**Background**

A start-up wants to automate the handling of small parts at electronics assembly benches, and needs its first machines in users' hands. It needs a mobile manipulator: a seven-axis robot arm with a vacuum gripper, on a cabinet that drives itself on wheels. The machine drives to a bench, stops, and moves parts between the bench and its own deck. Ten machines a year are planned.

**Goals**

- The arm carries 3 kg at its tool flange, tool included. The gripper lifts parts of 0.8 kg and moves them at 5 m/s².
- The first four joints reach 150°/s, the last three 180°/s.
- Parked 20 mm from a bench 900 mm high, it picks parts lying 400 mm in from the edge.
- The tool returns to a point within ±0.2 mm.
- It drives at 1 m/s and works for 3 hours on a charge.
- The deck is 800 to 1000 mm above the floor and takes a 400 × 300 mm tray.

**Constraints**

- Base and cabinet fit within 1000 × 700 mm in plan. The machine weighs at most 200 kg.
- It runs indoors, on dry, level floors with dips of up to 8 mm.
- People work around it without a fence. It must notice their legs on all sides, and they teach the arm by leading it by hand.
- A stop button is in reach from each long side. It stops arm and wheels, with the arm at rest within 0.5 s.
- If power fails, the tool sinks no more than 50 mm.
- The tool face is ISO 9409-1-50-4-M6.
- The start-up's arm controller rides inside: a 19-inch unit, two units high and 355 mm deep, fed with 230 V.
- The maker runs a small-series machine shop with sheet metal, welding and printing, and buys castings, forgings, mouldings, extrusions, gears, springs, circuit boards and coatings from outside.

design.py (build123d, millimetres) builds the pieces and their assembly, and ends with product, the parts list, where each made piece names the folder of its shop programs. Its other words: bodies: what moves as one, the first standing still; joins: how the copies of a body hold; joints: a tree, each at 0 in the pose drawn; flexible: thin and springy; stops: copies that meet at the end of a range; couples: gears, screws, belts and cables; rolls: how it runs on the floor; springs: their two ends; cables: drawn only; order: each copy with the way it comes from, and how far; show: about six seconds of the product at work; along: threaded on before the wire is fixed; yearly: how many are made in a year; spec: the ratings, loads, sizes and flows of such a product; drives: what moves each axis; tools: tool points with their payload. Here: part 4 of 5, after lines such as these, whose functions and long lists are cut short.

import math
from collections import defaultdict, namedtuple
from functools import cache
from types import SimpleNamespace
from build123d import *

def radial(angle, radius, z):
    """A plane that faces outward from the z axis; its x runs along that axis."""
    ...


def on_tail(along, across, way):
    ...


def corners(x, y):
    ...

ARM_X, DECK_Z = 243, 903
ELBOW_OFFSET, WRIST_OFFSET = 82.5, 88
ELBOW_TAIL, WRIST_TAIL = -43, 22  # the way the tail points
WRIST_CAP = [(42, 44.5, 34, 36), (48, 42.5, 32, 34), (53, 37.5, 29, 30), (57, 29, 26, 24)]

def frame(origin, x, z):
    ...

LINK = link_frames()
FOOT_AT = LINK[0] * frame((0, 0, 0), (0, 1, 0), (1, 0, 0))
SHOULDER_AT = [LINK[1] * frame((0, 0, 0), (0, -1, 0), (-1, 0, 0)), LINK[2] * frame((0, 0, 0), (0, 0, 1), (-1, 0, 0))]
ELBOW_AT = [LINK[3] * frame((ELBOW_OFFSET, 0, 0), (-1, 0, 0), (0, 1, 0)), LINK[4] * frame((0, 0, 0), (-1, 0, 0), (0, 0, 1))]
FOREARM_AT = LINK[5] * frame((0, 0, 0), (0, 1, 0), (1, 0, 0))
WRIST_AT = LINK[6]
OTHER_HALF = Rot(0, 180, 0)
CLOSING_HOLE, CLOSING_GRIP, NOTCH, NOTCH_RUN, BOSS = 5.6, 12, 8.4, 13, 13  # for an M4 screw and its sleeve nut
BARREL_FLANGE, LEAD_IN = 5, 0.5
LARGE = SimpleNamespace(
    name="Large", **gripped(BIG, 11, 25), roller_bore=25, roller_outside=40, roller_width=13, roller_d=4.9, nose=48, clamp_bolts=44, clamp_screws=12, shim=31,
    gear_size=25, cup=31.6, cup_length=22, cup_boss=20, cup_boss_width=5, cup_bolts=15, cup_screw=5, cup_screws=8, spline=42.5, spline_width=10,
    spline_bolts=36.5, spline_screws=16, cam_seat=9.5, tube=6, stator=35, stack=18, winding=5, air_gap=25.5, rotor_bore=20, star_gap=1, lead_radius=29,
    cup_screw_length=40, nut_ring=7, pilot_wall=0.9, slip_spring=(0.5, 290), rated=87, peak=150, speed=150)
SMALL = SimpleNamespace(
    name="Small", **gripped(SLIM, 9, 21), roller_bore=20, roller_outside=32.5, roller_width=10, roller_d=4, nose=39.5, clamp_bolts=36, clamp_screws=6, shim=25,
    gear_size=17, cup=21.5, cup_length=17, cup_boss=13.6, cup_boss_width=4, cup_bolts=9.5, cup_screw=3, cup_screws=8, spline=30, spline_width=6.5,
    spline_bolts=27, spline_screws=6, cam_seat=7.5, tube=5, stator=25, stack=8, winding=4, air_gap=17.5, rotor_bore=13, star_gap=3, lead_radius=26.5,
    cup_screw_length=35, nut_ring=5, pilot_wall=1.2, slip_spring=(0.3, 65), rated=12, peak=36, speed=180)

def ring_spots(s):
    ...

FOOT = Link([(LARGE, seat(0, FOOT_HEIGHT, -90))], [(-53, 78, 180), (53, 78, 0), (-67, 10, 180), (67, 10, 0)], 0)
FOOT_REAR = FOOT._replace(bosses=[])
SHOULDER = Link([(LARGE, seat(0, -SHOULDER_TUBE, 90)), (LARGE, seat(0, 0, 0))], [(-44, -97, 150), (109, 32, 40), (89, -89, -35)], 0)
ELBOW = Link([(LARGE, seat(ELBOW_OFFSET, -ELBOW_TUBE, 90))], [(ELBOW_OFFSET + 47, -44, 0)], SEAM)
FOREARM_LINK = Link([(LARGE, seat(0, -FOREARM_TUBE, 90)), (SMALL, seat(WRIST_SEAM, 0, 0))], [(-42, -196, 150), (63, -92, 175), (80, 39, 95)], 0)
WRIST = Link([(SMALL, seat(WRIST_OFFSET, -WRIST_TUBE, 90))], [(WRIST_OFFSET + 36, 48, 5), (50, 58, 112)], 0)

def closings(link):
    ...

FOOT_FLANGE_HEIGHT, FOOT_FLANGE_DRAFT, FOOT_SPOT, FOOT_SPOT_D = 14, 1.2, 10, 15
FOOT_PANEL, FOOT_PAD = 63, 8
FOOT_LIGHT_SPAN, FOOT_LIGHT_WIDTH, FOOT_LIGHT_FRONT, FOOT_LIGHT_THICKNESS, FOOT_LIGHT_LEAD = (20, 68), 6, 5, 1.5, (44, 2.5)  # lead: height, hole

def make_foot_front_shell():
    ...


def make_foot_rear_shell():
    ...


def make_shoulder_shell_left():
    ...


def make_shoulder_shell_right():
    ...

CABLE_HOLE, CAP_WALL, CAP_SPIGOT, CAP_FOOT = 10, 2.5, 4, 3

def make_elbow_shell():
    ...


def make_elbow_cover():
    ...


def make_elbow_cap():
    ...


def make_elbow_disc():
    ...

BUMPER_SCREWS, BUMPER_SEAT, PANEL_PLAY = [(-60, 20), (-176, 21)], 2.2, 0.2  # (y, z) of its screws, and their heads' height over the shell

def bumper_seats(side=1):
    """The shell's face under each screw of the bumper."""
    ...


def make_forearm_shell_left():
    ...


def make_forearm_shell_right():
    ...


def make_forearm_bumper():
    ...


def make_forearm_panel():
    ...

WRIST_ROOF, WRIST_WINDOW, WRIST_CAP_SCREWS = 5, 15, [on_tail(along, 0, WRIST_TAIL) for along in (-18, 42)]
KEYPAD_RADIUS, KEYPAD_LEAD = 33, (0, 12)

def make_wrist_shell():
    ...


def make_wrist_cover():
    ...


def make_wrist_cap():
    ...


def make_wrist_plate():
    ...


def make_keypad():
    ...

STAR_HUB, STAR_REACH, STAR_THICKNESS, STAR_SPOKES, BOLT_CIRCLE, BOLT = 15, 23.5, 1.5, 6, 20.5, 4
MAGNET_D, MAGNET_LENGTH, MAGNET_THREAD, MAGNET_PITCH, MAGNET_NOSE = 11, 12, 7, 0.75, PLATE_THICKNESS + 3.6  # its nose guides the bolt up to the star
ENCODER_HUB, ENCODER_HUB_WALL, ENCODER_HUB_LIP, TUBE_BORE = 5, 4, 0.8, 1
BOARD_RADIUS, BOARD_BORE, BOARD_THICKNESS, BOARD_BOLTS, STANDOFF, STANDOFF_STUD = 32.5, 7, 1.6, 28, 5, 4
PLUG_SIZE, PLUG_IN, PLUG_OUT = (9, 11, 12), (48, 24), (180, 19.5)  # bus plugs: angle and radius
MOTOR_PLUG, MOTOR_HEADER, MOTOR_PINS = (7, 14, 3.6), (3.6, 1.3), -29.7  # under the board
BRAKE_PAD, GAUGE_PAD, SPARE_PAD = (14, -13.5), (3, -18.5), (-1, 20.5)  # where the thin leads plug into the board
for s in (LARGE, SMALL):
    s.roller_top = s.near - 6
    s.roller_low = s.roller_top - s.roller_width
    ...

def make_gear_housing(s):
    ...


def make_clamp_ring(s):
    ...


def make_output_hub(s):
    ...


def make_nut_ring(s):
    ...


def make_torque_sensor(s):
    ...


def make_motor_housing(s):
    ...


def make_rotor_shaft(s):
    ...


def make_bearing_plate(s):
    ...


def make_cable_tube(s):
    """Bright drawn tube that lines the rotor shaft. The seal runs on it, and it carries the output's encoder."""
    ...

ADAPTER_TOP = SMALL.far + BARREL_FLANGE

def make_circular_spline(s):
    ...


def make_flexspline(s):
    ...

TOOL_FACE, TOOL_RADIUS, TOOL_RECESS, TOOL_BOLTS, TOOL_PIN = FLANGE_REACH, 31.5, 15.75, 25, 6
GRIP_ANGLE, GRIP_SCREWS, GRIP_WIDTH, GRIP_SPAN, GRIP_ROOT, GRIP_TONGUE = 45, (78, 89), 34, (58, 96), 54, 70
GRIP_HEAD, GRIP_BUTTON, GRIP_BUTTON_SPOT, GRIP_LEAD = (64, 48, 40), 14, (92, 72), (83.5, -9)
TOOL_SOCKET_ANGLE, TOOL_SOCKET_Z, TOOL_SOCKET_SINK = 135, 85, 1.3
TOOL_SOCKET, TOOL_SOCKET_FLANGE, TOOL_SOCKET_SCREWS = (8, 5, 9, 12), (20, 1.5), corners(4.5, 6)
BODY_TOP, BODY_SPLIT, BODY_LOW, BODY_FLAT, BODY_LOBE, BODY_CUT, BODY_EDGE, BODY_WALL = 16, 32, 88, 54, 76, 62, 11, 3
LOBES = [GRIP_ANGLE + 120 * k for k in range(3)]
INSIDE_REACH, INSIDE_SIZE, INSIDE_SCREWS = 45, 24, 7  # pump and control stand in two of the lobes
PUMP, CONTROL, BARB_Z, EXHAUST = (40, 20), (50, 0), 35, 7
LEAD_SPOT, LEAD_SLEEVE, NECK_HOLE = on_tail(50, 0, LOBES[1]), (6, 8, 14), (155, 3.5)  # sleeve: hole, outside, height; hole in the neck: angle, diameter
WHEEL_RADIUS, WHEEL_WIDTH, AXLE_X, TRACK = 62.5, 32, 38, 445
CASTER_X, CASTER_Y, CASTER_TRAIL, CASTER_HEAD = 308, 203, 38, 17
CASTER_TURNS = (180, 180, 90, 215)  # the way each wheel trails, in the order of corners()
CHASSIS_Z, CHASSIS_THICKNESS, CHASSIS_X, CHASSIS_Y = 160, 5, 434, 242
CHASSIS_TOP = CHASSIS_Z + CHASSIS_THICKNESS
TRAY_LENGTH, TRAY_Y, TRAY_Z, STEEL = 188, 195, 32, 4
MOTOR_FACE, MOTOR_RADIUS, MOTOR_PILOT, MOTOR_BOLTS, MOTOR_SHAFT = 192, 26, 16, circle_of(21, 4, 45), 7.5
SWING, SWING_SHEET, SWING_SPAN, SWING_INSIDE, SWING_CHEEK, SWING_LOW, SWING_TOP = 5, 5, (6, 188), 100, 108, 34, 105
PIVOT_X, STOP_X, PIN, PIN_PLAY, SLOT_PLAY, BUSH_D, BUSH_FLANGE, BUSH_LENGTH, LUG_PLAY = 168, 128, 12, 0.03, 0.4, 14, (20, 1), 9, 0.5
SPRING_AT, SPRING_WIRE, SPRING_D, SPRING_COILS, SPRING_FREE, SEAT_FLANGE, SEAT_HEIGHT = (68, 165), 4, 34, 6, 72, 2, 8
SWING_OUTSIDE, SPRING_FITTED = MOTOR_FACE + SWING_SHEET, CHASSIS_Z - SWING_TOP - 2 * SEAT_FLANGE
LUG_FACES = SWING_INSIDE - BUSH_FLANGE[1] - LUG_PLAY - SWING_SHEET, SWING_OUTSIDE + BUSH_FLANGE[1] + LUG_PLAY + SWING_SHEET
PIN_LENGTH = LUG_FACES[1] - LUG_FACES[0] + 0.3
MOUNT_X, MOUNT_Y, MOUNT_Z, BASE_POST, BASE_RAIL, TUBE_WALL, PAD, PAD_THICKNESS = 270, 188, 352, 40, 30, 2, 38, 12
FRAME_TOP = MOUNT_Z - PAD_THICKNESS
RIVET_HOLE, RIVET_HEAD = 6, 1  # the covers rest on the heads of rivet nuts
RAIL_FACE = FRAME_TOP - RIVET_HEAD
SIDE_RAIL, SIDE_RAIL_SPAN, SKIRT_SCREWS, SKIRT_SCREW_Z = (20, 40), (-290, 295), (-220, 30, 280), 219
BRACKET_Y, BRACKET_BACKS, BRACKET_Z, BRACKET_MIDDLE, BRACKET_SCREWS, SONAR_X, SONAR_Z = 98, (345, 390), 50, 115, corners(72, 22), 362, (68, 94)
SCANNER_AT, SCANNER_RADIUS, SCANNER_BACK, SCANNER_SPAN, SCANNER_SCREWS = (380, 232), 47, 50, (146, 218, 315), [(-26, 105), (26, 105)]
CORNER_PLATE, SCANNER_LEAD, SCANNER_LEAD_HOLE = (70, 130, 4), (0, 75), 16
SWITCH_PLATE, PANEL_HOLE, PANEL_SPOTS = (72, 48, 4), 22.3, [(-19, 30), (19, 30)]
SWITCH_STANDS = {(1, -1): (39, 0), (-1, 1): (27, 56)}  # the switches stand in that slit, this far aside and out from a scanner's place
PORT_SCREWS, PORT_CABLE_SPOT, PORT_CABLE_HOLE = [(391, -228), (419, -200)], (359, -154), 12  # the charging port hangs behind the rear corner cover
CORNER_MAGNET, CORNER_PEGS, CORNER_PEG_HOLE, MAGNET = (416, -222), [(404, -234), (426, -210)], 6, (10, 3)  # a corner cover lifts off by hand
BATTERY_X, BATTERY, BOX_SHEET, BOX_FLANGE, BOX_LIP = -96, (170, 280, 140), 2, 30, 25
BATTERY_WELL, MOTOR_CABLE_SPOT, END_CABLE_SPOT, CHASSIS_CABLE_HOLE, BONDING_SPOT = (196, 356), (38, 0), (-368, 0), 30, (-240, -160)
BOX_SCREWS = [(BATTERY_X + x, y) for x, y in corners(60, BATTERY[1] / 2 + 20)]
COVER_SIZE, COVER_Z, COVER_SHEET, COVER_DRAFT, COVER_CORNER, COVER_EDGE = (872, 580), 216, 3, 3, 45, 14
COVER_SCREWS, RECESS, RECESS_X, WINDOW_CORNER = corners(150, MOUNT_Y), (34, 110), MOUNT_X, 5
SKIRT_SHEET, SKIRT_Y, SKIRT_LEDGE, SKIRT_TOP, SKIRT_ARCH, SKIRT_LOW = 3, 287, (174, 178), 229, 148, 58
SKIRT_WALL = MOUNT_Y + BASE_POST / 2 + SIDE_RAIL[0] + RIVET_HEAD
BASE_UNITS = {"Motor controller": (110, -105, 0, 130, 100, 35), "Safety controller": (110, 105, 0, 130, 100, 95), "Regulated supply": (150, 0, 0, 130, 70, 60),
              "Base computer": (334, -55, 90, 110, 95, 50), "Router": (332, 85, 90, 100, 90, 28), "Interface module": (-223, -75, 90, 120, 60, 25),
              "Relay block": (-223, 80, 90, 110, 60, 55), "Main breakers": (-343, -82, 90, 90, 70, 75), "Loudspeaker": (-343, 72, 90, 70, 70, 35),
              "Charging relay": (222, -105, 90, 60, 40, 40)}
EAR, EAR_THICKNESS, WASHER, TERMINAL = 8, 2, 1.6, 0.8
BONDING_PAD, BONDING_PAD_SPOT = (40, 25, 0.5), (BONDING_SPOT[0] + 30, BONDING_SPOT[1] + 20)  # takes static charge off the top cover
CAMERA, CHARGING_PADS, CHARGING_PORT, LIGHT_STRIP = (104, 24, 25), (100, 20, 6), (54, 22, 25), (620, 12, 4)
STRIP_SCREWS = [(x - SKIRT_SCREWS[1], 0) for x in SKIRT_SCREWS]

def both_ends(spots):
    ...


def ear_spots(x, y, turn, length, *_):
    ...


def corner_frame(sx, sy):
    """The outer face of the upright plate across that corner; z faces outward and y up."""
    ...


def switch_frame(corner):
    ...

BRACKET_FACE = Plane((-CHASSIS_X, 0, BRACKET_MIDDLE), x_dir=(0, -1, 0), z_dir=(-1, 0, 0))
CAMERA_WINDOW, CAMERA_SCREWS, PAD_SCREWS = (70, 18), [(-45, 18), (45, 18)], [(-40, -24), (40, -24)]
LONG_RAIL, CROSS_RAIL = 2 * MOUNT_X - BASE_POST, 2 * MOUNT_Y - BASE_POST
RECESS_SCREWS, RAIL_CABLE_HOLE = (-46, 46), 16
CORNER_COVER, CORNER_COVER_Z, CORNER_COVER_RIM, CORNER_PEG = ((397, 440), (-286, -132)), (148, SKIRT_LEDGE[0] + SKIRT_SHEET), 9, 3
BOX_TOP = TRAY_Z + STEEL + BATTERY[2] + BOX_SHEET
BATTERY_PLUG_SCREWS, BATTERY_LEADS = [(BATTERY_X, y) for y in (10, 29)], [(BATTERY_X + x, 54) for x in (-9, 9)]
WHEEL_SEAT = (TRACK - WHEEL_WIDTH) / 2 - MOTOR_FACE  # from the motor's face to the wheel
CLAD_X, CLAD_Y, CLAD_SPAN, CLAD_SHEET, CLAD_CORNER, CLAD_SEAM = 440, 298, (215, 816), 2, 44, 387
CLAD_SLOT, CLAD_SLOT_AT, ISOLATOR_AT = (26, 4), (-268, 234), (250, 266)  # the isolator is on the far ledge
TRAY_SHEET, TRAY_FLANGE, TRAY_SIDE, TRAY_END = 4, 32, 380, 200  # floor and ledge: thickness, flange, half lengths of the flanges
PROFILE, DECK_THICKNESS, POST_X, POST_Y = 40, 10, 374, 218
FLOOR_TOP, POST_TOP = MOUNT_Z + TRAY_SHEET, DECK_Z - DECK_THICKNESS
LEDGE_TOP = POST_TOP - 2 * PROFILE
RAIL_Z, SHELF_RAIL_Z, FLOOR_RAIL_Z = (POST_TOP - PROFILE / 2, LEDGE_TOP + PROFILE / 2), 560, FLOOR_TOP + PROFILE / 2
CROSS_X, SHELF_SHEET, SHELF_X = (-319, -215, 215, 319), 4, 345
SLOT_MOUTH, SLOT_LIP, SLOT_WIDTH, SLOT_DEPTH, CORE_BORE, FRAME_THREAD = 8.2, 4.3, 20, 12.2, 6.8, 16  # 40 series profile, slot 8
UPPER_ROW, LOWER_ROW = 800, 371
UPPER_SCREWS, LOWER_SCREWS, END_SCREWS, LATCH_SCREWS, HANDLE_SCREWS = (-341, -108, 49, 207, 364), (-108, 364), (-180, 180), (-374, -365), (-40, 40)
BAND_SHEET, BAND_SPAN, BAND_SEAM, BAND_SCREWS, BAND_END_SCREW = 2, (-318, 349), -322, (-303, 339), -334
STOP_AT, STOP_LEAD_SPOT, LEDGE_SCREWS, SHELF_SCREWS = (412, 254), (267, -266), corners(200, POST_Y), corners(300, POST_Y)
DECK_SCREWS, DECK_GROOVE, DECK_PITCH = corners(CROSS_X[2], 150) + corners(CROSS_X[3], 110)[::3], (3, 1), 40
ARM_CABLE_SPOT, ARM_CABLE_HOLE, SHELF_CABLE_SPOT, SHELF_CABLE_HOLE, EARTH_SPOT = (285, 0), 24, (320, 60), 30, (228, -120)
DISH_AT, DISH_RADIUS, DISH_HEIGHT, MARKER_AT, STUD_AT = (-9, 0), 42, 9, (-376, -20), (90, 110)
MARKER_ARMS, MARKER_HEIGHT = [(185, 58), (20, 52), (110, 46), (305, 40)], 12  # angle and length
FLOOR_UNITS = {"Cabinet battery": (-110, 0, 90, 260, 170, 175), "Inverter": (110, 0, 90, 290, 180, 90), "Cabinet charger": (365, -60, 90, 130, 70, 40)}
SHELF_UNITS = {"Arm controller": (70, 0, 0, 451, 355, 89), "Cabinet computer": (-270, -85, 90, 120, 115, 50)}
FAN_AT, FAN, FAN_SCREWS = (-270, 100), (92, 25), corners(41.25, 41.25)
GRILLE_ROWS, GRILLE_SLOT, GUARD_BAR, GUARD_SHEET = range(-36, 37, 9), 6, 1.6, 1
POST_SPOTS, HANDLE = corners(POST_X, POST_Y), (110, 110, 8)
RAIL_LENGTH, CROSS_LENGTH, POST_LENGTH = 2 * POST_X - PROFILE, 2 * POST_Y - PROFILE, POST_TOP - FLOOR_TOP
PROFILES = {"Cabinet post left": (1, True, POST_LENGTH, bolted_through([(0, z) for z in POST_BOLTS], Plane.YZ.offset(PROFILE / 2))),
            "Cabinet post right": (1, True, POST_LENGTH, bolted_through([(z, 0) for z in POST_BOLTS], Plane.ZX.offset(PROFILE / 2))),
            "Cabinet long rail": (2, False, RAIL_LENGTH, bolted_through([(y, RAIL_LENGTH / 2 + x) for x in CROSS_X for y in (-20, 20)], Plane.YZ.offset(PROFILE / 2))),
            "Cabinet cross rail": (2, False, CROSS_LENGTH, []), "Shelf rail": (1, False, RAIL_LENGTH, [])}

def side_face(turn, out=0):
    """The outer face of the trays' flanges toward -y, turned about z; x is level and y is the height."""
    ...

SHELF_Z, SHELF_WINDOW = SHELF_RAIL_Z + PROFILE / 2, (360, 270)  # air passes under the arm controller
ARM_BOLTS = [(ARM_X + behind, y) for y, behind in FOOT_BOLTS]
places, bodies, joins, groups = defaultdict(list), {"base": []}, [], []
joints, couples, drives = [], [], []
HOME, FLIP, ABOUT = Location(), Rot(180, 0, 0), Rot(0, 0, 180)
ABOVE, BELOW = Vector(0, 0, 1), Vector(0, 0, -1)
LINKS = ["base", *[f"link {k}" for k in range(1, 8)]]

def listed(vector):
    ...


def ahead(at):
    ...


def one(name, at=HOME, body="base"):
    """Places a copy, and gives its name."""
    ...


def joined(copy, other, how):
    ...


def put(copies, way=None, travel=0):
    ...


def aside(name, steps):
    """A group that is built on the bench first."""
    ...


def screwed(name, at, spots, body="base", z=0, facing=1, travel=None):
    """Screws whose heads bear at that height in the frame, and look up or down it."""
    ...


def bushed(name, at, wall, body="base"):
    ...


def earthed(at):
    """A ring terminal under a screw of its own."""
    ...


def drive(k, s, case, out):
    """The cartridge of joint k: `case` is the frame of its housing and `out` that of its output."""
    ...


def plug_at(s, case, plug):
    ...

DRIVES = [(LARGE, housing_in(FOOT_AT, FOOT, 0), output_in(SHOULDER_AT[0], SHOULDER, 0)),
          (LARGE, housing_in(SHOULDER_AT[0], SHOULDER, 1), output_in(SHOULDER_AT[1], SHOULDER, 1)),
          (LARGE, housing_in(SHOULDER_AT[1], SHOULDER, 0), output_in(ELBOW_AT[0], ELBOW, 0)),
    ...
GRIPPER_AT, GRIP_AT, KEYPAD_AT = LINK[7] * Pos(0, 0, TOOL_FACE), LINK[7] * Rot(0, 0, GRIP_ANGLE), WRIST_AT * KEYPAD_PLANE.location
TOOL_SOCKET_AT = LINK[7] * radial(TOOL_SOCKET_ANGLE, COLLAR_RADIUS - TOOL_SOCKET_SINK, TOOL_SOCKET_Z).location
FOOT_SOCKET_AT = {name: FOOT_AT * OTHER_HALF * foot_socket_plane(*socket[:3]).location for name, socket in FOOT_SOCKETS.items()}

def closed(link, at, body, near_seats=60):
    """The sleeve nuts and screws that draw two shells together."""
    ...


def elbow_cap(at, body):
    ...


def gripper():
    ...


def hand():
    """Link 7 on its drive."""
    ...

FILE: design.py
def arm():
    cartridge = [None, *[drive(k + 1, *frames) for k, frames in enumerate(DRIVES)]]
    halves = lambda name, at, body: (one(f"{name} shell left", at, body), one(f"{name} shell right", at * OTHER_HALF, body))
    # link 4 is built round the drive of J5, which sits in two adapter rings
    at, body, (s, case, out) = ELBOW_AT[1], LINKS[4], DRIVES[4]
    adapted = aside("J5 in its rings", [put(cartridge[5]), put(one("Adapter ring", case * FLIP, body), -ahead(case), 100),
                                        screwed("Cap screw M3x10", case, ring_spots(s), body, -ADAPTER_TOP, -1, 80),
                                        put(one("Adapter ring", out, LINKS[5]), ahead(out), 30), screwed("Cap screw M3x10", out, ring_spots(s), LINKS[5], ADAPTER_TOP)])
    link_4 = aside("link 4", [put(one("Elbow shell", at, body)), put(adapted, -ahead(at), 70), put(one("Elbow cover", at * OTHER_HALF, body), -ahead(at), 70), *closed(ELBOW, at, body)])
    # from the foot out
    steps = [put(one("Foot rear shell", FOOT_AT * OTHER_HALF))]
    for name, at in FOOT_SOCKET_AT.items():
        steps.append(put(one("Foot lamp" if "lamp" in name else f"{name.title()} socket", at), ahead(at), 30))
    steps += [put(cartridge[1], ahead(FOOT_AT), 70), put(one("Foot front shell", FOOT_AT), ahead(FOOT_AT), 80), *closed(FOOT_REAR, FOOT_AT, "base"),
              screwed("Closing screw", FOOT_AT, closings(FOOT)[2:], z=CLOSING_GRIP, travel=60),
              *[put(joined(one(f"Foot light {hand}", FOOT_AT), "Foot front shell-1", "glue"), FOOT_AT.x_axis.direction * side, 20) for hand, side in SIDES.items()]]
    for k, at in enumerate(SHOULDER_AT, 1):
        left, right = halves("Shoulder", at, LINKS[k])
        first = put(left, ahead(at), 70) if k == 1 else {"put": [left], "path": [listed(ahead(at) * 10), listed(at.x_axis.direction * 150)]}
        steps += [first, put(cartridge[k + 1], -ahead(at), 70), put(right, -ahead(at), 70), *closed(SHOULDER, at, LINKS[k], 36)]
    at, body, flange = ELBOW_AT[0], LINKS[3], LARGE.far + BARREL_FLANGE
    steps += [put(one("Elbow shell", at, body), ahead(at), 70), put(one("Elbow cover", at * OTHER_HALF, body), -ahead(at), 70), *closed(ELBOW, at, body),
              put(cartridge[4], -ahead(at), 130), screwed("Cap screw M3x10", at, ring_spots(LARGE), body, flange, 1, 100), *elbow_cap(at, body)]
    at, body = ELBOW_AT[1], LINKS[4]
    steps += [put(link_4, ahead(at), 130), screwed("Cap screw M3x10", at, ring_spots(LARGE), body, flange, 1, 60), *elbow_cap(at, body)]
    at, body = FOREARM_AT, LINKS[5]
    left, right = halves("Forearm", at, body)
    bumper, outward = one("Forearm bumper", at, body), at.x_axis.direction
    steps += [put(left, ahead(at), 70), put(cartridge[6], -ahead(at), 70), put(right, -ahead(at), 70), *closed(FOREARM_LINK, at, body), put(bumper, outward, 60),
              *[screwed("Black screw M3x6", at * face.location, [(0, 0)], body, BUMPER_SEAT) for side in (-1, 1) for face in bumper_seats(side)],
              put(joined(one("Forearm panel", at, body), bumper, "glue"), outward, 30)]
    at, body = WRIST_AT, LINKS[6]
    shell, cover, cap, closing = one("Wrist shell", at * OTHER_HALF, body), one("Wrist cover", at, body), one("Wrist cap", at, body), closed(WRIST, at, body)
    steps += [put(aside("wrist shell", [put(shell), *closing[:2]]), ahead(at), 60), screwed("Cap screw M3x10", at, ring_spots(SMALL), body),
              put(cartridge[7], ahead(at), 90), put(cover, ahead(at), 60), *closing[2:], put(cap, ahead(at), 20),
              screwed("Cap screw M3x8", at, WRIST_CAP_SCREWS, body, WRIST_CAP[0][0] + CAP_FOOT),
              put(joined(one("Wrist plate", at * Pos(0, 0, WRIST_CAP[-1][0]), body), cap, "snap"), ahead(at), 20),
              put(joined(one("Keypad", KEYPAD_AT, body), cover, "glue"), ahead(KEYPAD_AT), 20)]
    return aside("arm", steps + hand() + gripper())


def base_frame():
    """The weldment."""
    chassis, rail_z = one("Chassis plate"), RAIL_FACE - BASE_RAIL / 2
    welded = lambda name, spots, to: [joined(one(name, at), other, "weld") for at, other in zip(spots, to)]
    under = welded("Battery tray", [HOME], [chassis]) + welded("End bracket", [HOME], [chassis]) + welded("Rear bracket", [ABOUT], [chassis])
    lugs = [side * y + SWING_SHEET / 2 for side in (-1, 1) for y in (LUG_FACES[0] + SWING_SHEET / 2, LUG_FACES[1] - SWING_SHEET / 2)]
    under += welded("Pivot lug", [Pos(0, y) * Plane.XZ.location for y in lugs], [chassis] * 4)
    posts = welded("Base post", [Pos(x, y, CHASSIS_TOP) * Rot(0, -90, 0) for x, y in corners(MOUNT_X, MOUNT_Y)], [chassis] * 4)
    rails = welded("Base long rail", [turn * Pos(-LONG_RAIL / 2, MOUNT_Y, rail_z) for turn in (HOME, ABOUT)], posts[::2])
    rails += welded("Base cross rail", [turn * Pos(-MOUNT_X, -CROSS_RAIL / 2, rail_z) * Rot(0, 0, 90) for turn in (HOME, ABOUT)], posts[1::2])
    joins.extend([rail, posts[k], "weld"] for rail, k in zip(rails, (1, 3, 2, 0)))
    side_rail = Pos(SIDE_RAIL_SPAN[0], SIDE_RAIL[0] / 2 - SKIRT_WALL + RIVET_HEAD, SKIRT_SCREW_Z)
    upright = welded("Base side rail", [side_rail, ABOUT * side_rail], posts[2::-2])
    joins.extend([rail, post, "weld"] for rail, post in zip(upright, posts[3::-2]))
    upright += welded("Corner plate", SCANNER_CORNERS, [chassis] * 2) + welded("Switch plate", [switch_frame(corner) for corner in SWITCH_STANDS], [chassis] * 2)
    pads = welded("Mount pad", [Pos(x, y, FRAME_TOP) for x, y in corners(MOUNT_X, MOUNT_Y)], posts)
    steps = [put(chassis), put(under, BELOW, 30), put(posts, ABOVE, 30), put(rails, ABOVE, 50), put(pads, ABOVE, 30), put(upright, ABOVE, 200)]
    nuts = [(Pos(x, y, RAIL_FACE), rails[y < 0]) for x, y in COVER_SCREWS] + [(Pos(RECESS_X, y, RAIL_FACE), rails[3]) for y in RECESS_SCREWS]
    nuts += [(turn * STRIP_AT * Pos(*spot, -SKIRT_SHEET - RIVET_HEAD), rail) for turn, rail in zip((HOME, ABOUT), upright) for spot in STRIP_SCREWS]
    # a rivet nut is set after coating, by folding its neck behind the wall
    return steps + [put(joined(one("Rivet nut", at), tube, "crimp"), ahead(at), 20) for at, tube in nuts]


SIDES = {"left": -1, "right": 1}
MOTOR_AT = {hand: frame((AXLE_X, side * MOTOR_FACE, WHEEL_RADIUS), (1, 0, 0), (0, side, 0)) for hand, side in SIDES.items()}
SCANNER_CORNERS = [corner_frame(side, side).location for side in (-1, 1)]
PORT_AT = Pos(*[sum(c) / 2 for c in zip(*PORT_SCREWS)], CHASSIS_Z) * Rot(0, 0, 45) * FLIP
CAMERA_AT = BRACKET_FACE.location * Pos(0, CAMERA_SCREWS[0][1], -STEEL) * FLIP
SWITCH_AT = {name: switch_frame(corner) * Pos(*spot) for corner, names in zip(SWITCH_STANDS, (("Battery disconnect", "Brake release switch"), ("Reset button", "Power button")))
             for name, spot in zip(names, PANEL_SPOTS)}
SONAR_AT = [frame((-SONAR_X, side * BRACKET_Y, z), (1, 0, 0), (0, side, 0)) for side in (-1, 1) for z in SONAR_Z]
STRIP_AT = Plane.XZ.offset(SKIRT_WALL + SKIRT_SHEET).location * Pos(SKIRT_SCREWS[1], SKIRT_SCREW_Z)
rolling, stops, springs = [], [], []
BONDING_AT, EARTH_AT = Pos(*BONDING_SPOT, CHASSIS_TOP), Pos(*EARTH_SPOT, FLOOR_TOP)

def sprung_wheel(hand, side):
    """Swing arm, motor and wheel go in as one, on two pins."""
    at, swing, wheel, spot = MOTOR_AT[hand], f"{hand} swing arm", f"{hand} wheel", (SPRING_AT[0], side * SPRING_AT[1])
    out, hub, across = ahead(at), at * Pos(0, 0, WHEEL_SEAT), lambda x, y: at * Pos(x - AXLE_X, 0, y - MOTOR_FACE)
    lever, motor, shaft = one(f"Swing arm {hand}", HOME if side > 0 else ABOUT, swing), one("Gear motor", at, swing), one("Motor shaft", at, wheel)
    tyre, spring = one("Drive tyre", hub, wheel), one("Wheel spring", Pos(*spot, SWING_TOP + SEAT_FLANGE))
    bushes = [put(joined(one("Pivot bush", seat, swing), lever, "press"), ahead(seat), 15) for seat in (across(PIVOT_X, SWING_OUTSIDE), across(PIVOT_X, SWING_INSIDE) * FLIP)]
    unit = aside(f"{hand} wheel unit", [
        put(lever), *bushes, put(one("Spring seat", Pos(*spot, SWING_TOP), swing), ABOVE, 20), screwed("Button screw M5x12", HOME, [spot], swing, SWING_TOP - SWING_SHEET, -1),
        put([motor, shaft], -out, 60), screwed("Cap screw M5x12", at, MOTOR_BOLTS, swing, SWING_SHEET), put([one("Drive wheel", hub, wheel), tyre], out, 50),
        put(one("Large washer", hub * Pos(0, 0, WHEEL_WIDTH - 4), wheel), out, 20), screwed("Button screw M6x12", hub, [(0, 0)], wheel, WHEEL_WIDTH - 4 + WASHER)])
    # the key drives the wheel; the screws of wheel, motor, pins and casters are set with threadlocker
    # the spring is 21 mm longer when free, and is squeezed as the unit is raised to its pins
    steps = [put(one("Spring seat", Pos(*spot, CHASSIS_Z) * FLIP), BELOW, 20), screwed("Button screw M5x12", HOME, [spot], z=CHASSIS_TOP), put(spring, BELOW, 20), put(unit, BELOW, 150)]
    for x in (PIVOT_X, STOP_X):
        inner = across(x, LUG_FACES[1] - PIN_LENGTH)
        pin = one("Pivot pin", inner)
        steps.append(put(pin, out, 130))
        for end in (across(x, LUG_FACES[1]), inner * FLIP):
            steps += [put(one("Large washer", end), ahead(end), 20), screwed("Button screw M6x12", end, [(0, 0)], z=WASHER)]
    joints.append({"name": swing, "type": "hinge", "on": "base", "moves": swing, "at": listed(across(PIVOT_X, SPRING_AT[1]).position), "axis": [0, 1, 0], "range": [-SWING, SWING]})
    joints.append({"name": wheel, "type": "hinge", "on": swing, "moves": wheel, "at": listed(hub.position), "axis": [0, 1, 0]})
    stops.extend({"joint": swing, "at": end, "between": [lever, pin]} for end in (-SWING, SWING))
    springs.append({"copy": spring, "from": [swing, [*spot, SWING_TOP + SEAT_FLANGE]], "to": ["base", [*spot, CHASSIS_Z - SEAT_FLANGE]]})
    drives.append({"joint": wheel, "by": [motor, shaft], "rated": 12, "peak": 30, "speed": 1010, "brake": True})
    rolling.append([wheel, tyre])
    return steps


def running_gear():
    steps = [step for hand, side in SIDES.items() for step in sprung_wheel(hand, side)]
    for k, ((x, y), turn) in enumerate(zip(corners(CASTER_X, CASTER_Y), CASTER_TURNS), 1):
        swivel, wheel, at = f"caster {k}", f"caster wheel {k}", Pos(x, y, CHASSIS_Z) * Rot(0, 0, turn)
        axle = at * Pos(CASTER_TRAIL, WHEEL_WIDTH / 2, WHEEL_RADIUS - CHASSIS_Z) * Rot(90, 0, 0)
        tyre = one("Caster tyre", axle, wheel)
        steps += [put([one("Caster head", at), one("Caster fork", at, swivel), one("Caster wheel", axle, wheel), tyre], BELOW, 150),
                  screwed("Cap screw M12x20", HOME, [(x, y)], z=CHASSIS_TOP)]
        joints.append({"name": swivel, "type": "hinge", "on": "base", "moves": swivel, "at": listed(at.position), "axis": [0, 0, 1]})
        joints.append({"name": wheel, "type": "hinge", "on": swivel, "moves": wheel, "at": listed(axle.position), "axis": listed(ahead(axle))})
        rolling.append([wheel, tyre])
    return steps


def equipped(units, z, screw, travel):
    """Bought units, each on its two ears."""
    return [put([one(name, Pos(x, y, z) * Rot(0, 0, turn)) for name, (x, y, turn, *size) in units.items()], ABOVE, travel),
            screwed(screw, HOME, [spot for unit in units.values() for spot in ear_spots(*unit)], z=z + EAR_THICKNESS)]


def panel_mounted(name, at, thickness, nut):
    """A part on a threaded barrel, and the nut behind the panel."""
    return [put([one(piece, at) for piece in name], ahead(at), 50), put(one(nut, at * Pos(0, 0, -thickness) * FLIP), -ahead(at), 35)]


def base():
    box = aside("battery box", [put(one("Battery box")), *[bushed("Battery grommet", Pos(x, y, BOX_TOP), "Battery box-1") for x, y in BATTERY_LEADS],
                                put(one("Battery plug", Pos(BATTERY_X, 0, BOX_TOP)), ABOVE, 20), screwed("Cap screw M3x25", HOME, BATTERY_PLUG_SCREWS, z=BOX_TOP + 16),
                                screwed("Lock nut", HOME, BATTERY_PLUG_SCREWS, z=BOX_TOP - BOX_SHEET, facing=-1, travel=20)])
    steps = base_frame() + [bushed("Rail grommet", Pos(RECESS_X, 0, RAIL_FACE - BASE_RAIL) * FLIP, "Base cross rail-2"), *earthed(BONDING_AT)]
    steps += [bushed("Chassis grommet", Pos(*spot, CHASSIS_TOP), "Chassis plate-1") for spot in (MOTOR_CABLE_SPOT, END_CABLE_SPOT)]
    steps += [bushed("Port grommet", Pos(*PORT_CABLE_SPOT, CHASSIS_TOP), "Chassis plate-1"), put(one("Charging port", PORT_AT), BELOW, 30),
              screwed("Cap screw M4x30", HOME, PORT_SCREWS, z=CHASSIS_Z - CHARGING_PORT[2], facing=-1)]
    steps += [step for at in SONAR_AT for step in panel_mounted(["Sonar"], at, STEEL, "Sonar nut")]
    face = BRACKET_FACE.location
    steps += [put(one("Depth camera", CAMERA_AT), BELOW, 100), screwed("Button screw M4x10", face, CAMERA_SCREWS),
              put(one("Charging pads", face * Pos(0, PAD_SCREWS[0][1])), ahead(face), 20), screwed("Button screw M4x10", face, PAD_SCREWS, z=CHARGING_PADS[2]), *running_gear(),
              put(one("Battery", Pos(BATTERY_X, 0, TRAY_Z + STEEL)), ABOVE, 330), put(box, ABOVE, 330), screwed("Cap screw M4x6", HOME, BOX_SCREWS, z=TRAY_Z + STEEL + BOX_SHEET, travel=150)]
    steps += [step for name, at in SWITCH_AT.items() for step in panel_mounted([name], at, SWITCH_PLATE[2], "Panel nut")]
    for side, at in zip((-1, 1), SCANNER_CORNERS):
        steps += [put([one("Scanner", at), one("Scanner head", Pos(side * SCANNER_AT[0], side * SCANNER_AT[1]))], ahead(at), 80),
                  screwed("Cap screw M5x10", at, SCANNER_SCREWS, z=-CORNER_PLATE[2], facing=-1, travel=15)]
    steps += equipped(BASE_UNITS, CHASSIS_TOP, "Cap screw M4x8", 200)
    for turn in (HOME, ABOUT):
        strip, face = turn * STRIP_AT, turn * BRACKET_FACE.location
        corner, magnet = one("Corner cover", turn), joined(one("Cover magnet", turn * Pos(*CORNER_MAGNET, CHASSIS_TOP)), "Chassis plate-1", "magnet")
        steps += [put(one("Side skirt", turn), ahead(strip), 60), put(one("Light strip", strip), ahead(strip), 60), screwed("Button screw M4x20", strip, STRIP_SCREWS, z=LIGHT_STRIP[2]),
                  put(one("End skirt", turn), ahead(face), 60), screwed("Button screw M4x8", face, BRACKET_SCREWS, z=SKIRT_SHEET),
                  {"put": [aside(corner, [put(corner), put(joined(magnet, corner, "glue"), BELOW, 30)])], "path": [[0, 0, CORNER_PEG + 0.3], listed((turn * Pos(80, -80)).position)]}]
    cover = aside("top cover", [put(one("Top cover")), put(joined(one("Bonding pad", Pos(*BONDING_PAD_SPOT, FRAME_TOP) * FLIP), "Top cover-1", "glue"), BELOW, 130)])
    return steps + [put(one("Interface panel", Pos(RECESS_X, 0, FRAME_TOP)), ABOVE, 20), screwed("Button screw M4x16", Pos(RECESS_X, 0), [(0, y) for y in RECESS_SCREWS], z=FRAME_TOP + 3),
                    put(cover, ABOVE, 200), screwed("Button screw M4x16", HOME, COVER_SCREWS, z=FRAME_TOP + COVER_SHEET)]


def with_nuts(name, at, nuts):
    """A profile, and the slot nuts that are slid in from its far end; each nut is given by its point and the way its slot faces."""
    rail, length, along = one(name, at), PROFILES[name][2], ahead(at)
    left = lambda nut: length - (Vector(nut[0]) - at.position).dot(along)
    steps = [put(one("Slot nut", frame(nut[0], along, nut[1])), along, round(left(nut)) + 20) for nut in sorted(nuts, key=left, reverse=True)]
    return aside(rail, [put(rail), *steps]) if steps else rail


def cabinet():
    middle, outer = POST_TOP - PROFILE, POST_Y + PROFILE / 2
    lying = lambda side, z: frame((-side * RAIL_LENGTH / 2, side * POST_Y, z), (0, side, 0), (side, 0, 0))
    band_screws = [(x, z) for x in BAND_SCREWS for z in RAIL_Z] + [(BAND_END_SCREW, RAIL_Z[1])]
    rails = [put([with_nuts("Cabinet cross rail", frame((x, CROSS_LENGTH / 2, middle), (1, 0, 0), (0, -1, 0)), [((u, v, POST_TOP), ABOVE) for u, v in DECK_SCREWS if u == x])
                  for x in CROSS_X])]
    floor_rails, shelf_rails, bolts, bands = [], [], [], []
    for side in (-1, 1):
        out, wall = Vector(0, side, 0), frame((0, side * outer, 0), (1, 0, 0), (0, side, 0))
        on_wall = lambda spots: [(x, -side * z) for x, z in spots]
        nuts = [((x, side * outer, z), out) for x, z in band_screws] + [((x, y, LEDGE_TOP), BELOW) for x, y in LEDGE_SCREWS if y * side > 0]
        rails += [put(with_nuts("Cabinet long rail", lying(side, middle), nuts), out, 30), screwed("Button screw M8x40", wall, on_wall([(x, z) for x in CROSS_X for z in RAIL_Z]), z=-SLOT_DEPTH)]
        shelf_rails.append(with_nuts("Shelf rail", lying(side, SHELF_RAIL_Z), [((x, y, SHELF_Z), ABOVE) for x, y in SHELF_SCREWS if y * side > 0]))
        floor_rails.append(with_nuts("Shelf rail", lying(side, FLOOR_RAIL_Z), [((x, y, FLOOR_TOP), BELOW) for x, y in SHELF_SCREWS if y * side > 0]))
        bolts.append(frame((side * (POST_X + PROFILE / 2 - SLOT_DEPTH), 0, 0), (0, side, 0), (side, 0, 0)))
        bands += [put(one("Side band", Pos(0, (side + 1) * (outer + BAND_SHEET / 2))), ABOVE, 100), screwed("Button screw M5x10", wall, on_wall(band_screws), z=BAND_SHEET)]
    bolted = lambda rows: [screwed("Button screw M8x40", at, [(y, z) for y in (-POST_Y, POST_Y) for z in rows]) for at in bolts]
    top = aside("top frame", [*rails, put(one("Cabinet ledge"), BELOW, 40), screwed("Button screw M5x12", HOME, LEDGE_SCREWS, z=LEDGE_TOP - TRAY_SHEET, facing=-1),
                              put(one("Cable gland", Pos(*STOP_LEAD_SPOT, LEDGE_TOP - TRAY_SHEET) * FLIP), BELOW, 20),
                              *[step for x, y in both_ends([STOP_AT]) for step in panel_mounted(["Stop button", "Stop mushroom"], Pos(x, y, LEDGE_TOP), TRAY_SHEET, "Panel nut")],
                              *panel_mounted(["Cabinet isolator"], Pos(*ISOLATOR_AT, LEDGE_TOP), TRAY_SHEET, "Panel nut")])
    posts = [one("Cabinet post " + ("left", "right")[k % 2], Pos(x, y, FLOOR_TOP) * Rot(0, 0, 90 * k)) for k, (x, y) in enumerate(POST_SPOTS)]
    floor = aside("cabinet floor", [put(one("Cabinet floor")), put(posts, ABOVE, 50), screwed("Button screw M8x16", HOME, POST_SPOTS, z=MOUNT_Z, facing=-1),
                                    put(floor_rails, ABOVE, POST_LENGTH), *bolted([FLOOR_RAIL_Z]), screwed("Button screw M5x12", HOME, SHELF_SCREWS, z=MOUNT_Z, facing=-1), *earthed(EARTH_AT)])
    shelf_top, lift = SHELF_Z + SHELF_SHEET, DECK_Z - FLOOR_TOP
    steps = [put(floor, ABOVE, 70), screwed("Cap screw M10x16", HOME, corners(MOUNT_X, MOUNT_Y), z=FLOOR_TOP), *equipped(FLOOR_UNITS, FLOOR_TOP, "Cap screw M4x6", lift),
             put(shelf_rails, ABOVE, lift), *bolted([SHELF_RAIL_Z]), put(one("Shelf"), ABOVE, lift), screwed("Button screw M5x12", HOME, SHELF_SCREWS, z=shelf_top),
             bushed("Shelf grommet", Pos(*SHELF_CABLE_SPOT, shelf_top), "Shelf-1"), *equipped(SHELF_UNITS, shelf_top, "Cap screw M4x6", lift), put(one("Fan", Pos(*FAN_AT, shelf_top)), ABOVE, lift),
             put(one("Fan guard", Pos(*FAN_AT, shelf_top + FAN[1])), ABOVE, lift), screwed("Cap screw M4x30", Pos(*FAN_AT), FAN_SCREWS, z=shelf_top + FAN[1] + GUARD_SHEET),
             put(top, ABOVE, 130), *bolted(RAIL_Z), put(one("End band"), ABOVE, 100), *bands,
             put(one("Deck"), ABOVE, 30), bushed("Deck bush", Pos(*ARM_CABLE_SPOT, DECK_Z), "Deck-1"),
             screwed("Countersunk screw M8x25", HOME, POST_SPOTS, z=DECK_Z), screwed("Countersunk screw M5x20", HOME, DECK_SCREWS, z=DECK_Z)]
    rows = lambda upper, lower: [(x, UPPER_ROW) for x in upper] + [(x, LOWER_ROW) for x in lower]
    for turn in (0, 180):
        side, end = side_face(turn, CLAD_SHEET).location, side_face(turn + 270, CLAD_SHEET).location
        steps += [put(one("End panel", Rot(0, 0, turn)), ahead(end), 70), screwed("Black screw M4x8", end, rows(END_SCREWS, END_SCREWS + (HANDLE_SCREWS if turn else ()))),
                  put(one("Side panel", Rot(0, 0, turn)), ahead(side), 30), screwed("Button screw M4x8", side, rows(UPPER_SCREWS, LOWER_SCREWS)),
                  put(one("Latch", side * Pos(LATCH_SCREWS[0], LOWER_ROW)), ahead(side), 20), screwed("Button screw M4x8", side, rows((), LATCH_SCREWS), z=2)]
    end, marker = side_face(270, CLAD_SHEET).location, one("Tracking marker", Pos(*MARKER_AT, DECK_Z))
    balls = [joined(one("Marker ball", Pos(*MARKER_AT, DECK_Z + MARKER_HEIGHT - 3) * Rot(0, 0, angle) * Pos(length, 0)), marker, "glue") for angle, length in MARKER_ARMS]
    return steps + [put(one("Pull handle", end * Pos(0, LOWER_ROW)), ahead(end), 20), screwed("Black screw M4x16", end, rows((), HANDLE_SCREWS), z=HANDLE[2]),
                    put([one("Parts dish", Pos(*DISH_AT, DECK_Z)), marker], ABOVE, 20), screwed("Button screw M4x12", HOME, [DISH_AT], z=DECK_Z + 3),
                    screwed("Black screw M4x20", HOME, [MARKER_AT], z=DECK_Z + MARKER_HEIGHT), put(balls, ABOVE, 20), screwed("Cap screw M4x8", HOME, [STUD_AT], z=DECK_Z)]


ORDER = [put(aside("base", base())), *cabinet(), put(arm(), ABOVE, 30),
         *[{"put": [one("Cap screw M8x20", Pos(x, y, DECK_Z + FOOT_SPOT))], "path": [[0, 0, 70], [0, math.copysign(200, y), 0]]} for x, y in ARM_BOLTS]]


def copies(name, piece):
    return [at * piece for at in places[name]]


# ---------------------------------------------------------------- cables
BEND = 3.1  # least radius of a bend, in cable diameters
# diameters: a single core of 10 mm2, a single core of 4 mm2, two cores of 1.5 mm2 in a sheath, a signal cable and a thin lead
HEAVY, MOTOR_CORE, POWER, SIGNAL, WIRE = 6, 4.2, 6, 4, 1.2
RED, RETURN, GREY, EARTH = "red rubber", "black rubber", "#a9abad rubber", "#7fb800 rubber"
# The arm's bus: two PTFE cores of 1.5 mm2 and a six-core signal cable. Each has its diameter, its place in the bundle and its place at the plug.
BUS_CORES = [(2.2, (-1.16, 1.1), 2.7, RED), (2.2, (-1.16, -1.1), -2.7, RETURN), (3, (1.2, 0), 0, GREY)]
GAUGE_LEAD = (0.5, -2.05)  # its place in the bundle


def way(at, *points, body="base"):
    """Corners of a cable's way, in that frame."""
    return [(body, (at * Pos(point)).position) for point in points]


def cable(d, route, finish="black rubber"):
    """A cable that runs straight from corner to corner, and round each in an arc."""
    points = [point for body, point in route]
    legs = [(b - a).normalized() for a, b in zip(points, points[1:])]
    through = [(*route[0], legs[0])]
    for (body, corner), before, after in zip(route[1:], legs, legs[1:]):
        half = math.radians(before.get_angle(after)) / 2
        reach, bulge = BEND * d * math.tan(half), BEND * d * (1 / math.cos(half) - 1)
        middle = [(body, corner + (after - before).normalized() * bulge, (before + after).normalized())] if half > 0.2 else []
        through += [(body, corner - before * reach, before), *middle, (body, corner + after * reach, after)] if half > 0.01 else [(body, corner, after)]
    through.append((*route[-1], legs[-1]))
    return {"d": d, "finish": finish, "through": [[body, listed(point), listed(heading)] for body, point, heading in through]}


def beside(route, shift):
    """A way that runs parallel to that one, and starts `shift` from it."""
    legs = [(b - a).normalized() for (_, a), (_, b) in zip(route, route[1:])]
    found = []
    for (body, corner), before, after in zip(route, [legs[0], *legs], [*legs, legs[-1]]):
        mitre = before + after
        found.append((body, corner + shift - before * (shift.dot(mitre) / before.dot(mitre))))
        shift = shift - mitre * (shift.dot(after) / before.dot(mitre))
    return found


def drive_leads(k, s, case, out):
    """Leads of motor, brake and gauges."""
    fixed, moving, top, magnet = LINKS[k - 1], LINKS[k], s.board - BOARD_THICKNESS, s.plate_back - MAGNET_LENGTH
    toward, pitch = (out.inverse() * case * Pos(*GAUGE_LEAD)).position, 360 / s.cup_screws
    gap = pitch * (math.degrees(math.atan2(toward.Y, toward.X)) // pitch + 0.5)  # between two screws' heads
    aslant = lambda z: (*on_tail(s.hub_radius - 4, 0, gap), z)
    notch, over = [(2 - s.stator, 0, s.stack_low - 1.5)] if s is SMALL else [], s.hub_face - ENCODER_HUB - 2
    return [cable(2 if notch else 3, way(case, *notch, (-s.lead_radius, 0, s.stack_low - s.winding), (-s.lead_radius, 0, s.board + MOTOR_PLUG[2]), body=fixed), RED),
            cable(WIRE, way(case, (BOLT_CIRCLE, 0, magnet), (BOLT_CIRCLE, 0, magnet - 4), (*BRAKE_PAD, magnet - 4), (*BRAKE_PAD, top), body=fixed), "blue rubber"),
            cable(WIRE, way(out, aslant(s.web + 0.5), aslant(s.web + 5.5), body=moving) + way(case, (*GAUGE_LEAD, s.web + 5.5), (*GAUGE_LEAD, s.hub_top), body=moving)
                  + way(case, (*GAUGE_LEAD, s.tube_end + 10), (*GAUGE_LEAD, over), (*GAUGE_PAD, over), (*GAUGE_PAD, top), body=fixed), "white rubber")]


def bus_cores(k, s, case, rest):
    """From the board through the hollow shaft and on. The joint's turn draws 0.1 mm more of each core, which the bend at the plug gives."""
    fixed, over = LINKS[k - 1], s.hub_face - ENCODER_HUB - 3
    middle = way(case, (0, 0, s.tube_end + 10), body=fixed) + way(case, (0, 0, s.web), body=LINKS[k]) + rest
    return [cable(d, way(case, (PLUG_SIZE[0] / 2 - PLUG_OUT[1], at_plug, over), (x, y, over), body=fixed) + beside(middle, (case * Pos(x, y)).position - case.position), finish)
            for d, (x, y), at_plug, finish in BUS_CORES if k < len(DRIVES) or finish != RED]  # the tool gets no 48 V


def into_plug(k, across, along, lead):
    """The last leg to the plug on the board of joint k, which it enters from that side."""
    s, case, out = DRIVES[k - 1]
    end = (across * PLUG_SIZE[0] / 2, along * PLUG_SIZE[1] / 2 + 0.8 * (along > 0), 5)
    return way(plug_at(s, case, PLUG_IN), (end[0] + across * lead, end[1] + along * lead, end[2]), end, body=LINKS[k - 1])


def arm_cables():
    tail = lambda r, z: (*on_tail(r, 0, ELBOW_TAIL), z)
    toward = lambda angle, r, z: (*on_tail(r, 0, angle), z)
    onward = [way(SHOULDER_AT[0], (0, -140, 0), (60, -80, 12), (103, -55, 20), body=LINKS[1]) + into_plug(2, 0, 1, 10),
              way(SHOULDER_AT[1], (70, 0, 0), (72, -50, 5), (58, -89, 12), body=LINKS[2]) + into_plug(3, 0, 1, 12),
              way(ELBOW_AT[0], (ELBOW_OFFSET, -75, 0), tail(68, 30), tail(61, 52), tail(61, 73), body=LINKS[3]) + into_plug(4, 1, 0, 8),
              way(ELBOW_AT[1], (0, 0, 92), tail(44, 92), tail(61, 73), tail(61, 50), (62, -38, 34), body=LINKS[4]) + into_plug(5, 0, -1, 7),
              way(FOREARM_AT, (0, -215, 0), (50, -172, 0), (80, -115, 0), (86, -80, 5), (108, -48, 14), body=LINKS[5]) + into_plug(6, 0, 1, 8),
              way(WRIST_AT, (0, 0, 14), (55, 37, 25), body=LINKS[6]) + into_plug(7, 0, -1, 14),
              way(LINK[7], (0, 0, TOOL_SOCKET_Z), body=LINKS[7]) + way(TOOL_SOCKET_AT, (0, 0, -TOOL_SOCKET[3]), body=LINKS[7])]
    found = []
    for k, (frames, rest) in enumerate(zip(DRIVES, onward), 1):
        found += drive_leads(k, *frames) + bus_cores(k, *frames[:2], rest)
    s, case, out = DRIVES[6]
    found.append(cable(WIRE, way(KEYPAD_AT, (*KEYPAD_LEAD[::-1], 0), (*KEYPAD_LEAD[::-1], -20), body=LINKS[6])
                       + way(case, (*SPARE_PAD, s.board - 16), (*SPARE_PAD, s.board - BOARD_THICKNESS), body=LINKS[6])))
    grip = LINK[7] * radial(GRIP_ANGLE, 0, 0).location
    for side in (-1, 1):
        lead = way(grip, (*GRIP_LEAD, 18), (*GRIP_LEAD, GRIP_TONGUE + 8), (GRIP_BUTTON_SPOT[1], 0, GRIP_BUTTON_SPOT[0]), (GRIP_BUTTON_SPOT[1], side * 17, GRIP_BUTTON_SPOT[0]), body=LINKS[7])
        found.append(cable(WIRE, way(TOOL_SOCKET_AT, (0, 3, -12), (0, 3, -20), body=LINKS[7]) + lead))
    control_top = TOOL_FACE + BODY_LOW - BODY_WALL - CONTROL[0]
    found.append(cable(SIGNAL, way(TOOL_SOCKET_AT, (0, -5, 5.5), body=LINKS[7])
                       + way(LINK[7], (*LEAD_SPOT, TOOL_SOCKET_Z), (*LEAD_SPOT, control_top), body=LINKS[7])))
    found.append(cable(2, way(GRIPPER_AT, toward(LOBES[1], INSIDE_REACH - 12, 40), (0, 0, 38), toward(LOBES[0], INSIDE_REACH - 10.5, 38), body=LINKS[7])))
    s, case, out = DRIVES[0]
    found.append(cable(WIRE, way(FOOT_SOCKET_AT["stop"], (0, 0, -12), (0, 0, -18)) + way(Pos(0, 0, -10) * FOOT_SOCKET_AT["stop"], (0, 0, -26))
                       + way(case, (*SPARE_PAD, s.board - 24), (*SPARE_PAD, s.board - BOARD_THICKNESS))))
    for side, lamp in zip((1, -1), ("lamp near", "lamp far")):  # each light strip hangs on the lamp beside it
        height, reach = FOOT_LIGHT_LEAD[0], FOOT_PANEL - 12
        found.append(cable(WIRE, way(FOOT_AT, (side * (FOOT_PANEL + 3), height, FOOT_LIGHT_FRONT), (side * (reach - 6), height, FOOT_LIGHT_FRONT))
                           + way(FOOT_SOCKET_AT[lamp], (0, 0, -18), (0, 0, -12))))
    return found


UNITS = {name: (*unit, z) for units, z in ((BASE_UNITS, CHASSIS_TOP), (FLOOR_UNITS, FLOOR_TOP), (SHELF_UNITS, SHELF_Z + SHELF_SHEET)) for name, unit in units.items()}
sockets_taken = defaultdict(int)


def out_of(name, level):
    """From the next free socket of a unit, up to that height."""
    x, y, turn, length, width, height, z = UNITS[name]
    sockets_taken[name] += 1
    along = (sockets_taken[name] // 2) * (-1) ** sockets_taken[name] * 7
    return way(Pos(x, y) * Rot(0, 0, turn) * Pos(along, -width / 4), (0, 0, z + height + 6), (0, 0, level))


def over(level, *spots):
    return way(HOME, *[(x, y, level) for x, y in spots])


def wired(d, name, level, *route, finish=RETURN):
    return cable(d, out_of(name, level) + [corner for part in route for corner in part], finish)


def base_cables():
    low, middle, high = 288, 296, 304
    behind = lambda name, run, aside=0: way(SWITCH_AT[name], (aside, 0, -26 - run), (aside, 0, -26))
    plug = lambda side: way(Pos(BATTERY_X + side * 9, 0, BOX_TOP + 8), (0, -90, 0), (0, -42, 0))
    found = [cable(HEAVY, way(Pos(x, 0, BOX_TOP), (0, y, -12), (0, y, 38), (0, 10, 38), (0, 10, 16)), colour) for (x, y), colour in zip(BATTERY_LEADS, (RED, RETURN))]
    found.append(cable(HEAVY, plug(-1)[::-1] + over(280, (-60, -150), (290, -150)) + behind("Battery disconnect", 22, -4), RED))
    found.append(wired(HEAVY, "Main breakers", high - 4, over(high - 4, (-240, -140), (300, -135)), behind("Battery disconnect", 22, 4), finish=RED))
    found.append(wired(HEAVY, "Main breakers", 272, over(272, (-220, -120), (BATTERY_X + 9, -120)), plug(1)))
    found.append(cable(2, way(BONDING_AT, (18.3, 0, 2.5), (30, 0, 2.5)) + over(225, BONDING_PAD_SPOT) + over(FRAME_TOP - BONDING_PAD[2], BONDING_PAD_SPOT), EARTH))
    for a, b, colour in (("Main breakers", "Relay block", RED), ("Relay block", "Motor controller", RED), ("Main breakers", "Motor controller", RETURN)):
        found.append(wired(HEAVY, a, middle, out_of(b, middle)[::-1], finish=colour))
    for a, b, d, level in (("Main breakers", "Regulated supply", POWER, low), ("Main breakers", "Charging relay", POWER, 280),
                           ("Regulated supply", "Base computer", SIGNAL, low), ("Regulated supply", "Router", SIGNAL, low), ("Regulated supply", "Safety controller", SIGNAL, low),
                           ("Regulated supply", "Interface module", SIGNAL, high), ("Safety controller", "Relay block", SIGNAL, high), ("Interface module", "Loudspeaker", SIGNAL, 280),
                           ("Interface module", "Charging relay", 2, 262), ("Base computer", "Router", SIGNAL, 250), ("Base computer", "Motor controller", SIGNAL, 272),
                           ("Base computer", "Interface module", SIGNAL, low), ("Safety controller", "Router", SIGNAL, middle)):
        found.append(wired(d, a, level, out_of(b, level)[::-1]))
    for (hand, side), corner in zip(SIDES.items(), SCANNER_CORNERS):
        for d, along, colour in ((MOTOR_CORE, -5, RED), (MOTOR_CORE, 0, RETURN), (SIGNAL, 5, GREY)):
            x, y = MOTOR_CABLE_SPOT[0] + along, MOTOR_CABLE_SPOT[1] + side * 4
            loop = over(125 + along, (x, y), (x + 80, y)) + way(Pos(0, 0, -along) * MOTOR_AT[hand], (80 + along, 0, -188), (0, 0, -188), (0, 0, -165), body=f"{hand} swing arm")
            found.append(wired(d, "Motor controller", 245, over(245, (x, y)), loop, finish=colour))
        for unit, aside in (("Safety controller", -3), ("Base computer", 3)):
            lead = way(corner * Pos(SCANNER_LEAD[0] + aside, SCANNER_LEAD[1]), (0, 0, -22), (0, 0, 0))
            found.append(wired(SIGNAL, unit, middle, over(middle, (side * 300, side * 135)), lead))
        strip = (-160, side * (SKIRT_WALL + SKIRT_SHEET + LIGHT_STRIP[2] / 2))
        found.append(wired(2, "Interface module", 280, over(280, strip), over(SKIRT_SCREW_Z + LIGHT_STRIP[1] / 2, strip)))
    x, y = END_CABLE_SPOT
    for k, at in enumerate(SONAR_AT):
        drop = (x + 3 + 3 * (k % 2), (-6, 6)[k // 2])
        found.append(wired(2, "Interface module", 272, over(272, drop), over(at.position.Z, drop), way(at, (0, 0, -40), (0, 0, -20))))
    found.append(wired(2, "Interface module", 262, over(262, (-300, 130)), behind("Power button", 22)))
    found.append(wired(2, "Safety controller", 280, over(280, (-300, 140)), behind("Reset button", 22)))
    found.append(wired(2, "Relay block", 280, over(280, (340, -110)), behind("Brake release switch", 9)))
    found.append(wired(SIGNAL, "Base computer", high, over(high, (x - 4, 4)), way(CAMERA_AT, (0, -4, CHASSIS_X - STEEL + x - 4), (0, -4, CAMERA[2]))))
    found.append(wired(POWER, "Charging relay", 272, over(272, (x - 3, -3)), way(BRACKET_FACE.location * Pos(0, PAD_SCREWS[0][1]), (3, 0, 3 - x - CHASSIS_X), (0, 0, 0))))
    port_z = CHASSIS_Z - CHARGING_PORT[2] + 3
    found.append(wired(POWER, "Main breakers", 280, over(280, PORT_CABLE_SPOT), over(port_z, PORT_CABLE_SPOT), way(PORT_AT, (0, -CHARGING_PORT[1] / 2, CHASSIS_Z - port_z))))
    for unit, d, (u, v) in (("Main breakers", POWER, (-2.7, 0)), ("Safety controller", SIGNAL, (2.5, 2.1)), ("Router", SIGNAL, (2.5, -2.1))):
        found.append(wired(d, unit, low - 2, over(low - 2, (RECESS_X + u, v)), over(FRAME_TOP, (RECESS_X + u, v))))
    return found

def cabinet_cables():
    under, above, (x, y) = 556, 730, SHELF_CABLE_SPOT
    up = lambda u, v: over(500, (x + u, y + v)) + over(above, (x + u, y + v))
    to = lambda name, level=above: out_of(name, level)[::-1]
    isolator = lambda side: over(500, (ISOLATOR_AT[0] + side * 4, 150), (ISOLATOR_AT[0] + side * 4, ISOLATOR_AT[1])) + over(LEDGE_TOP - 26, (ISOLATOR_AT[0] + side * 4, ISOLATOR_AT[1]))
    found = [wired(HEAVY, "Cabinet battery", under + 4, over(under + 4, (150, 120)), isolator(-1), finish=RED), wired(HEAVY, "Inverter", 500, isolator(1), finish=RED),
             wired(HEAVY, "Cabinet battery", under + 4, to("Inverter", under + 4)), wired(POWER, "Inverter", 500, up(0, 0), to("Arm controller")),
             wired(2.5, "Inverter", 470, over(470, (EARTH_SPOT[0] + 40, EARTH_SPOT[1])), way(EARTH_AT, (40, 0, 2.5), (18.3, 0, 2.5)), finish=EARTH),
             cable(POWER, over(FRAME_TOP + 8, (RECESS_X, 0)) + over(440, (RECESS_X, 0)) + to("Cabinet charger", 440)),
             wired(POWER, "Cabinet charger", under + 4, to("Cabinet battery", under + 4)), wired(SIGNAL, "Inverter", 500, up(0, 7), to("Cabinet computer")),
             cable(SIGNAL, over(FRAME_TOP + 8, (RECESS_X - 3, 26)) + over(450, (RECESS_X - 3, 26)) + up(0, -7) + to("Arm controller")),
             cable(SIGNAL, over(FRAME_TOP + 8, (RECESS_X + 3, 26)) + over(450, (RECESS_X + 3, 26)) + up(7, 0) + to("Cabinet computer")),
             wired(SIGNAL, "Cabinet computer", 700, to("Arm controller", 700)),
             wired(2, "Cabinet computer", 660, over(660, (FAN_AT[0] + 44, FAN_AT[1] - 30)), over(SHELF_Z + SHELF_SHEET + FAN[1], (FAN_AT[0] + 44, FAN_AT[1] - 30))),
             cable(POWER, way(FOOT_SOCKET_AT["stop"], (0, 0, 21), (0, 8, 130)) + over(DECK_Z - 10, STOP_LEAD_SPOT) + over(above, STOP_LEAD_SPOT) + to("Arm controller"), GREY)]
    x, y = ARM_CABLE_SPOT
    bus = over(780, (x - 4, y)) + over(DECK_Z + 12, (x - 4, y)) + way(HOME, (ARM_X + 14, 36, DECK_Z + 24)) + into_plug(1, 0, 1, 10)
    found += [wired(d, "Arm controller", above, beside(bus, Vector(spot)), finish=finish) for d, spot, at_plug, finish in BUS_CORES]
    for name, d, (u, v) in (("lamp near", 2, (-1, -8)), ("lamp far", 2, (-1, 8)), ("enable", SIGNAL, (5, -3)), ("network", SIGNAL, (5, 3))):
        inside = way(FOOT_SOCKET_AT[name], (0, 0, -12), (0, 0, -12 - 3.5 * d))
        found.append(cable(d, inside + over(DECK_Z + 8, (x + u, y + v)) + over(780, (x + u, y + v)) + to("Arm controller")))
    for spot in both_ends([STOP_AT]):
        found.append(cable(SIGNAL, over(LEDGE_TOP - 30, spot) + over(750, spot, (spot[0] * 0.8, spot[1])) + to("Arm controller", 750)))
    return found


if __name__ == "__main__":
    assembly = Compound(children=[
        *copies("Foot front shell", make_foot_front_shell()),  # Foot front shell
        *copies("Foot rear shell", make_foot_rear_shell()),  # Foot rear shell
        *copies("Shoulder shell left", make_shoulder_shell_left()),  # Shoulder shell left
        *copies("Shoulder shell right", make_shoulder_shell_right()),  # Shoulder shell right
        *copies("Elbow shell", make_elbow_shell()),  # Elbow shell
        *copies("Elbow cover", make_elbow_cover()),  # Elbow cover
        *copies("Elbow cap", make_elbow_cap()),  # Elbow cap
        *copies("Elbow disc", make_elbow_disc()),  # Elbow disc
        *copies("Forearm shell left", make_forearm_shell_left()),  # Forearm shell left
        *copies("Forearm shell right", make_forearm_shell_right()),  # Forearm shell right
        *copies("Forearm bumper", make_forearm_bumper()),  # Forearm bumper
        *copies("Forearm panel", make_forearm_panel()),  # Forearm panel
        *copies("Wrist shell", make_wrist_shell()),  # Wrist shell
        *copies("Wrist cover", make_wrist_cover()),  # Wrist cover
        *copies("Wrist cap", make_wrist_cap()),  # Wrist cap
        *copies("Wrist plate", make_wrist_plate()),  # Wrist plate
        *copies("Keypad", make_keypad()),  # Keypad
        *copies("Large gear housing", make_gear_housing(LARGE)),  # Large gear housing
        *copies("Large clamp ring", make_clamp_ring(LARGE)),  # Large clamp ring
        *copies("Large output hub", make_output_hub(LARGE)),  # Large output hub
        *copies("Large nut ring", make_nut_ring(LARGE)),  # Large nut ring
        *copies("Large torque sensor", make_torque_sensor(LARGE)),  # Large torque sensor
        *copies("Large motor housing", make_motor_housing(LARGE)),  # Large motor housing
        *copies("Large rotor shaft", make_rotor_shaft(LARGE)),  # Large rotor shaft
        *copies("Large bearing plate", make_bearing_plate(LARGE)),  # Large bearing plate
        *copies("Large cable tube", make_cable_tube(LARGE)),  # Large cable tube
        *copies("Large circular spline", make_circular_spline(LARGE)),  # Large circular spline
        *copies("Large flexspline", make_flexspline(LARGE)),  # Large flexspline
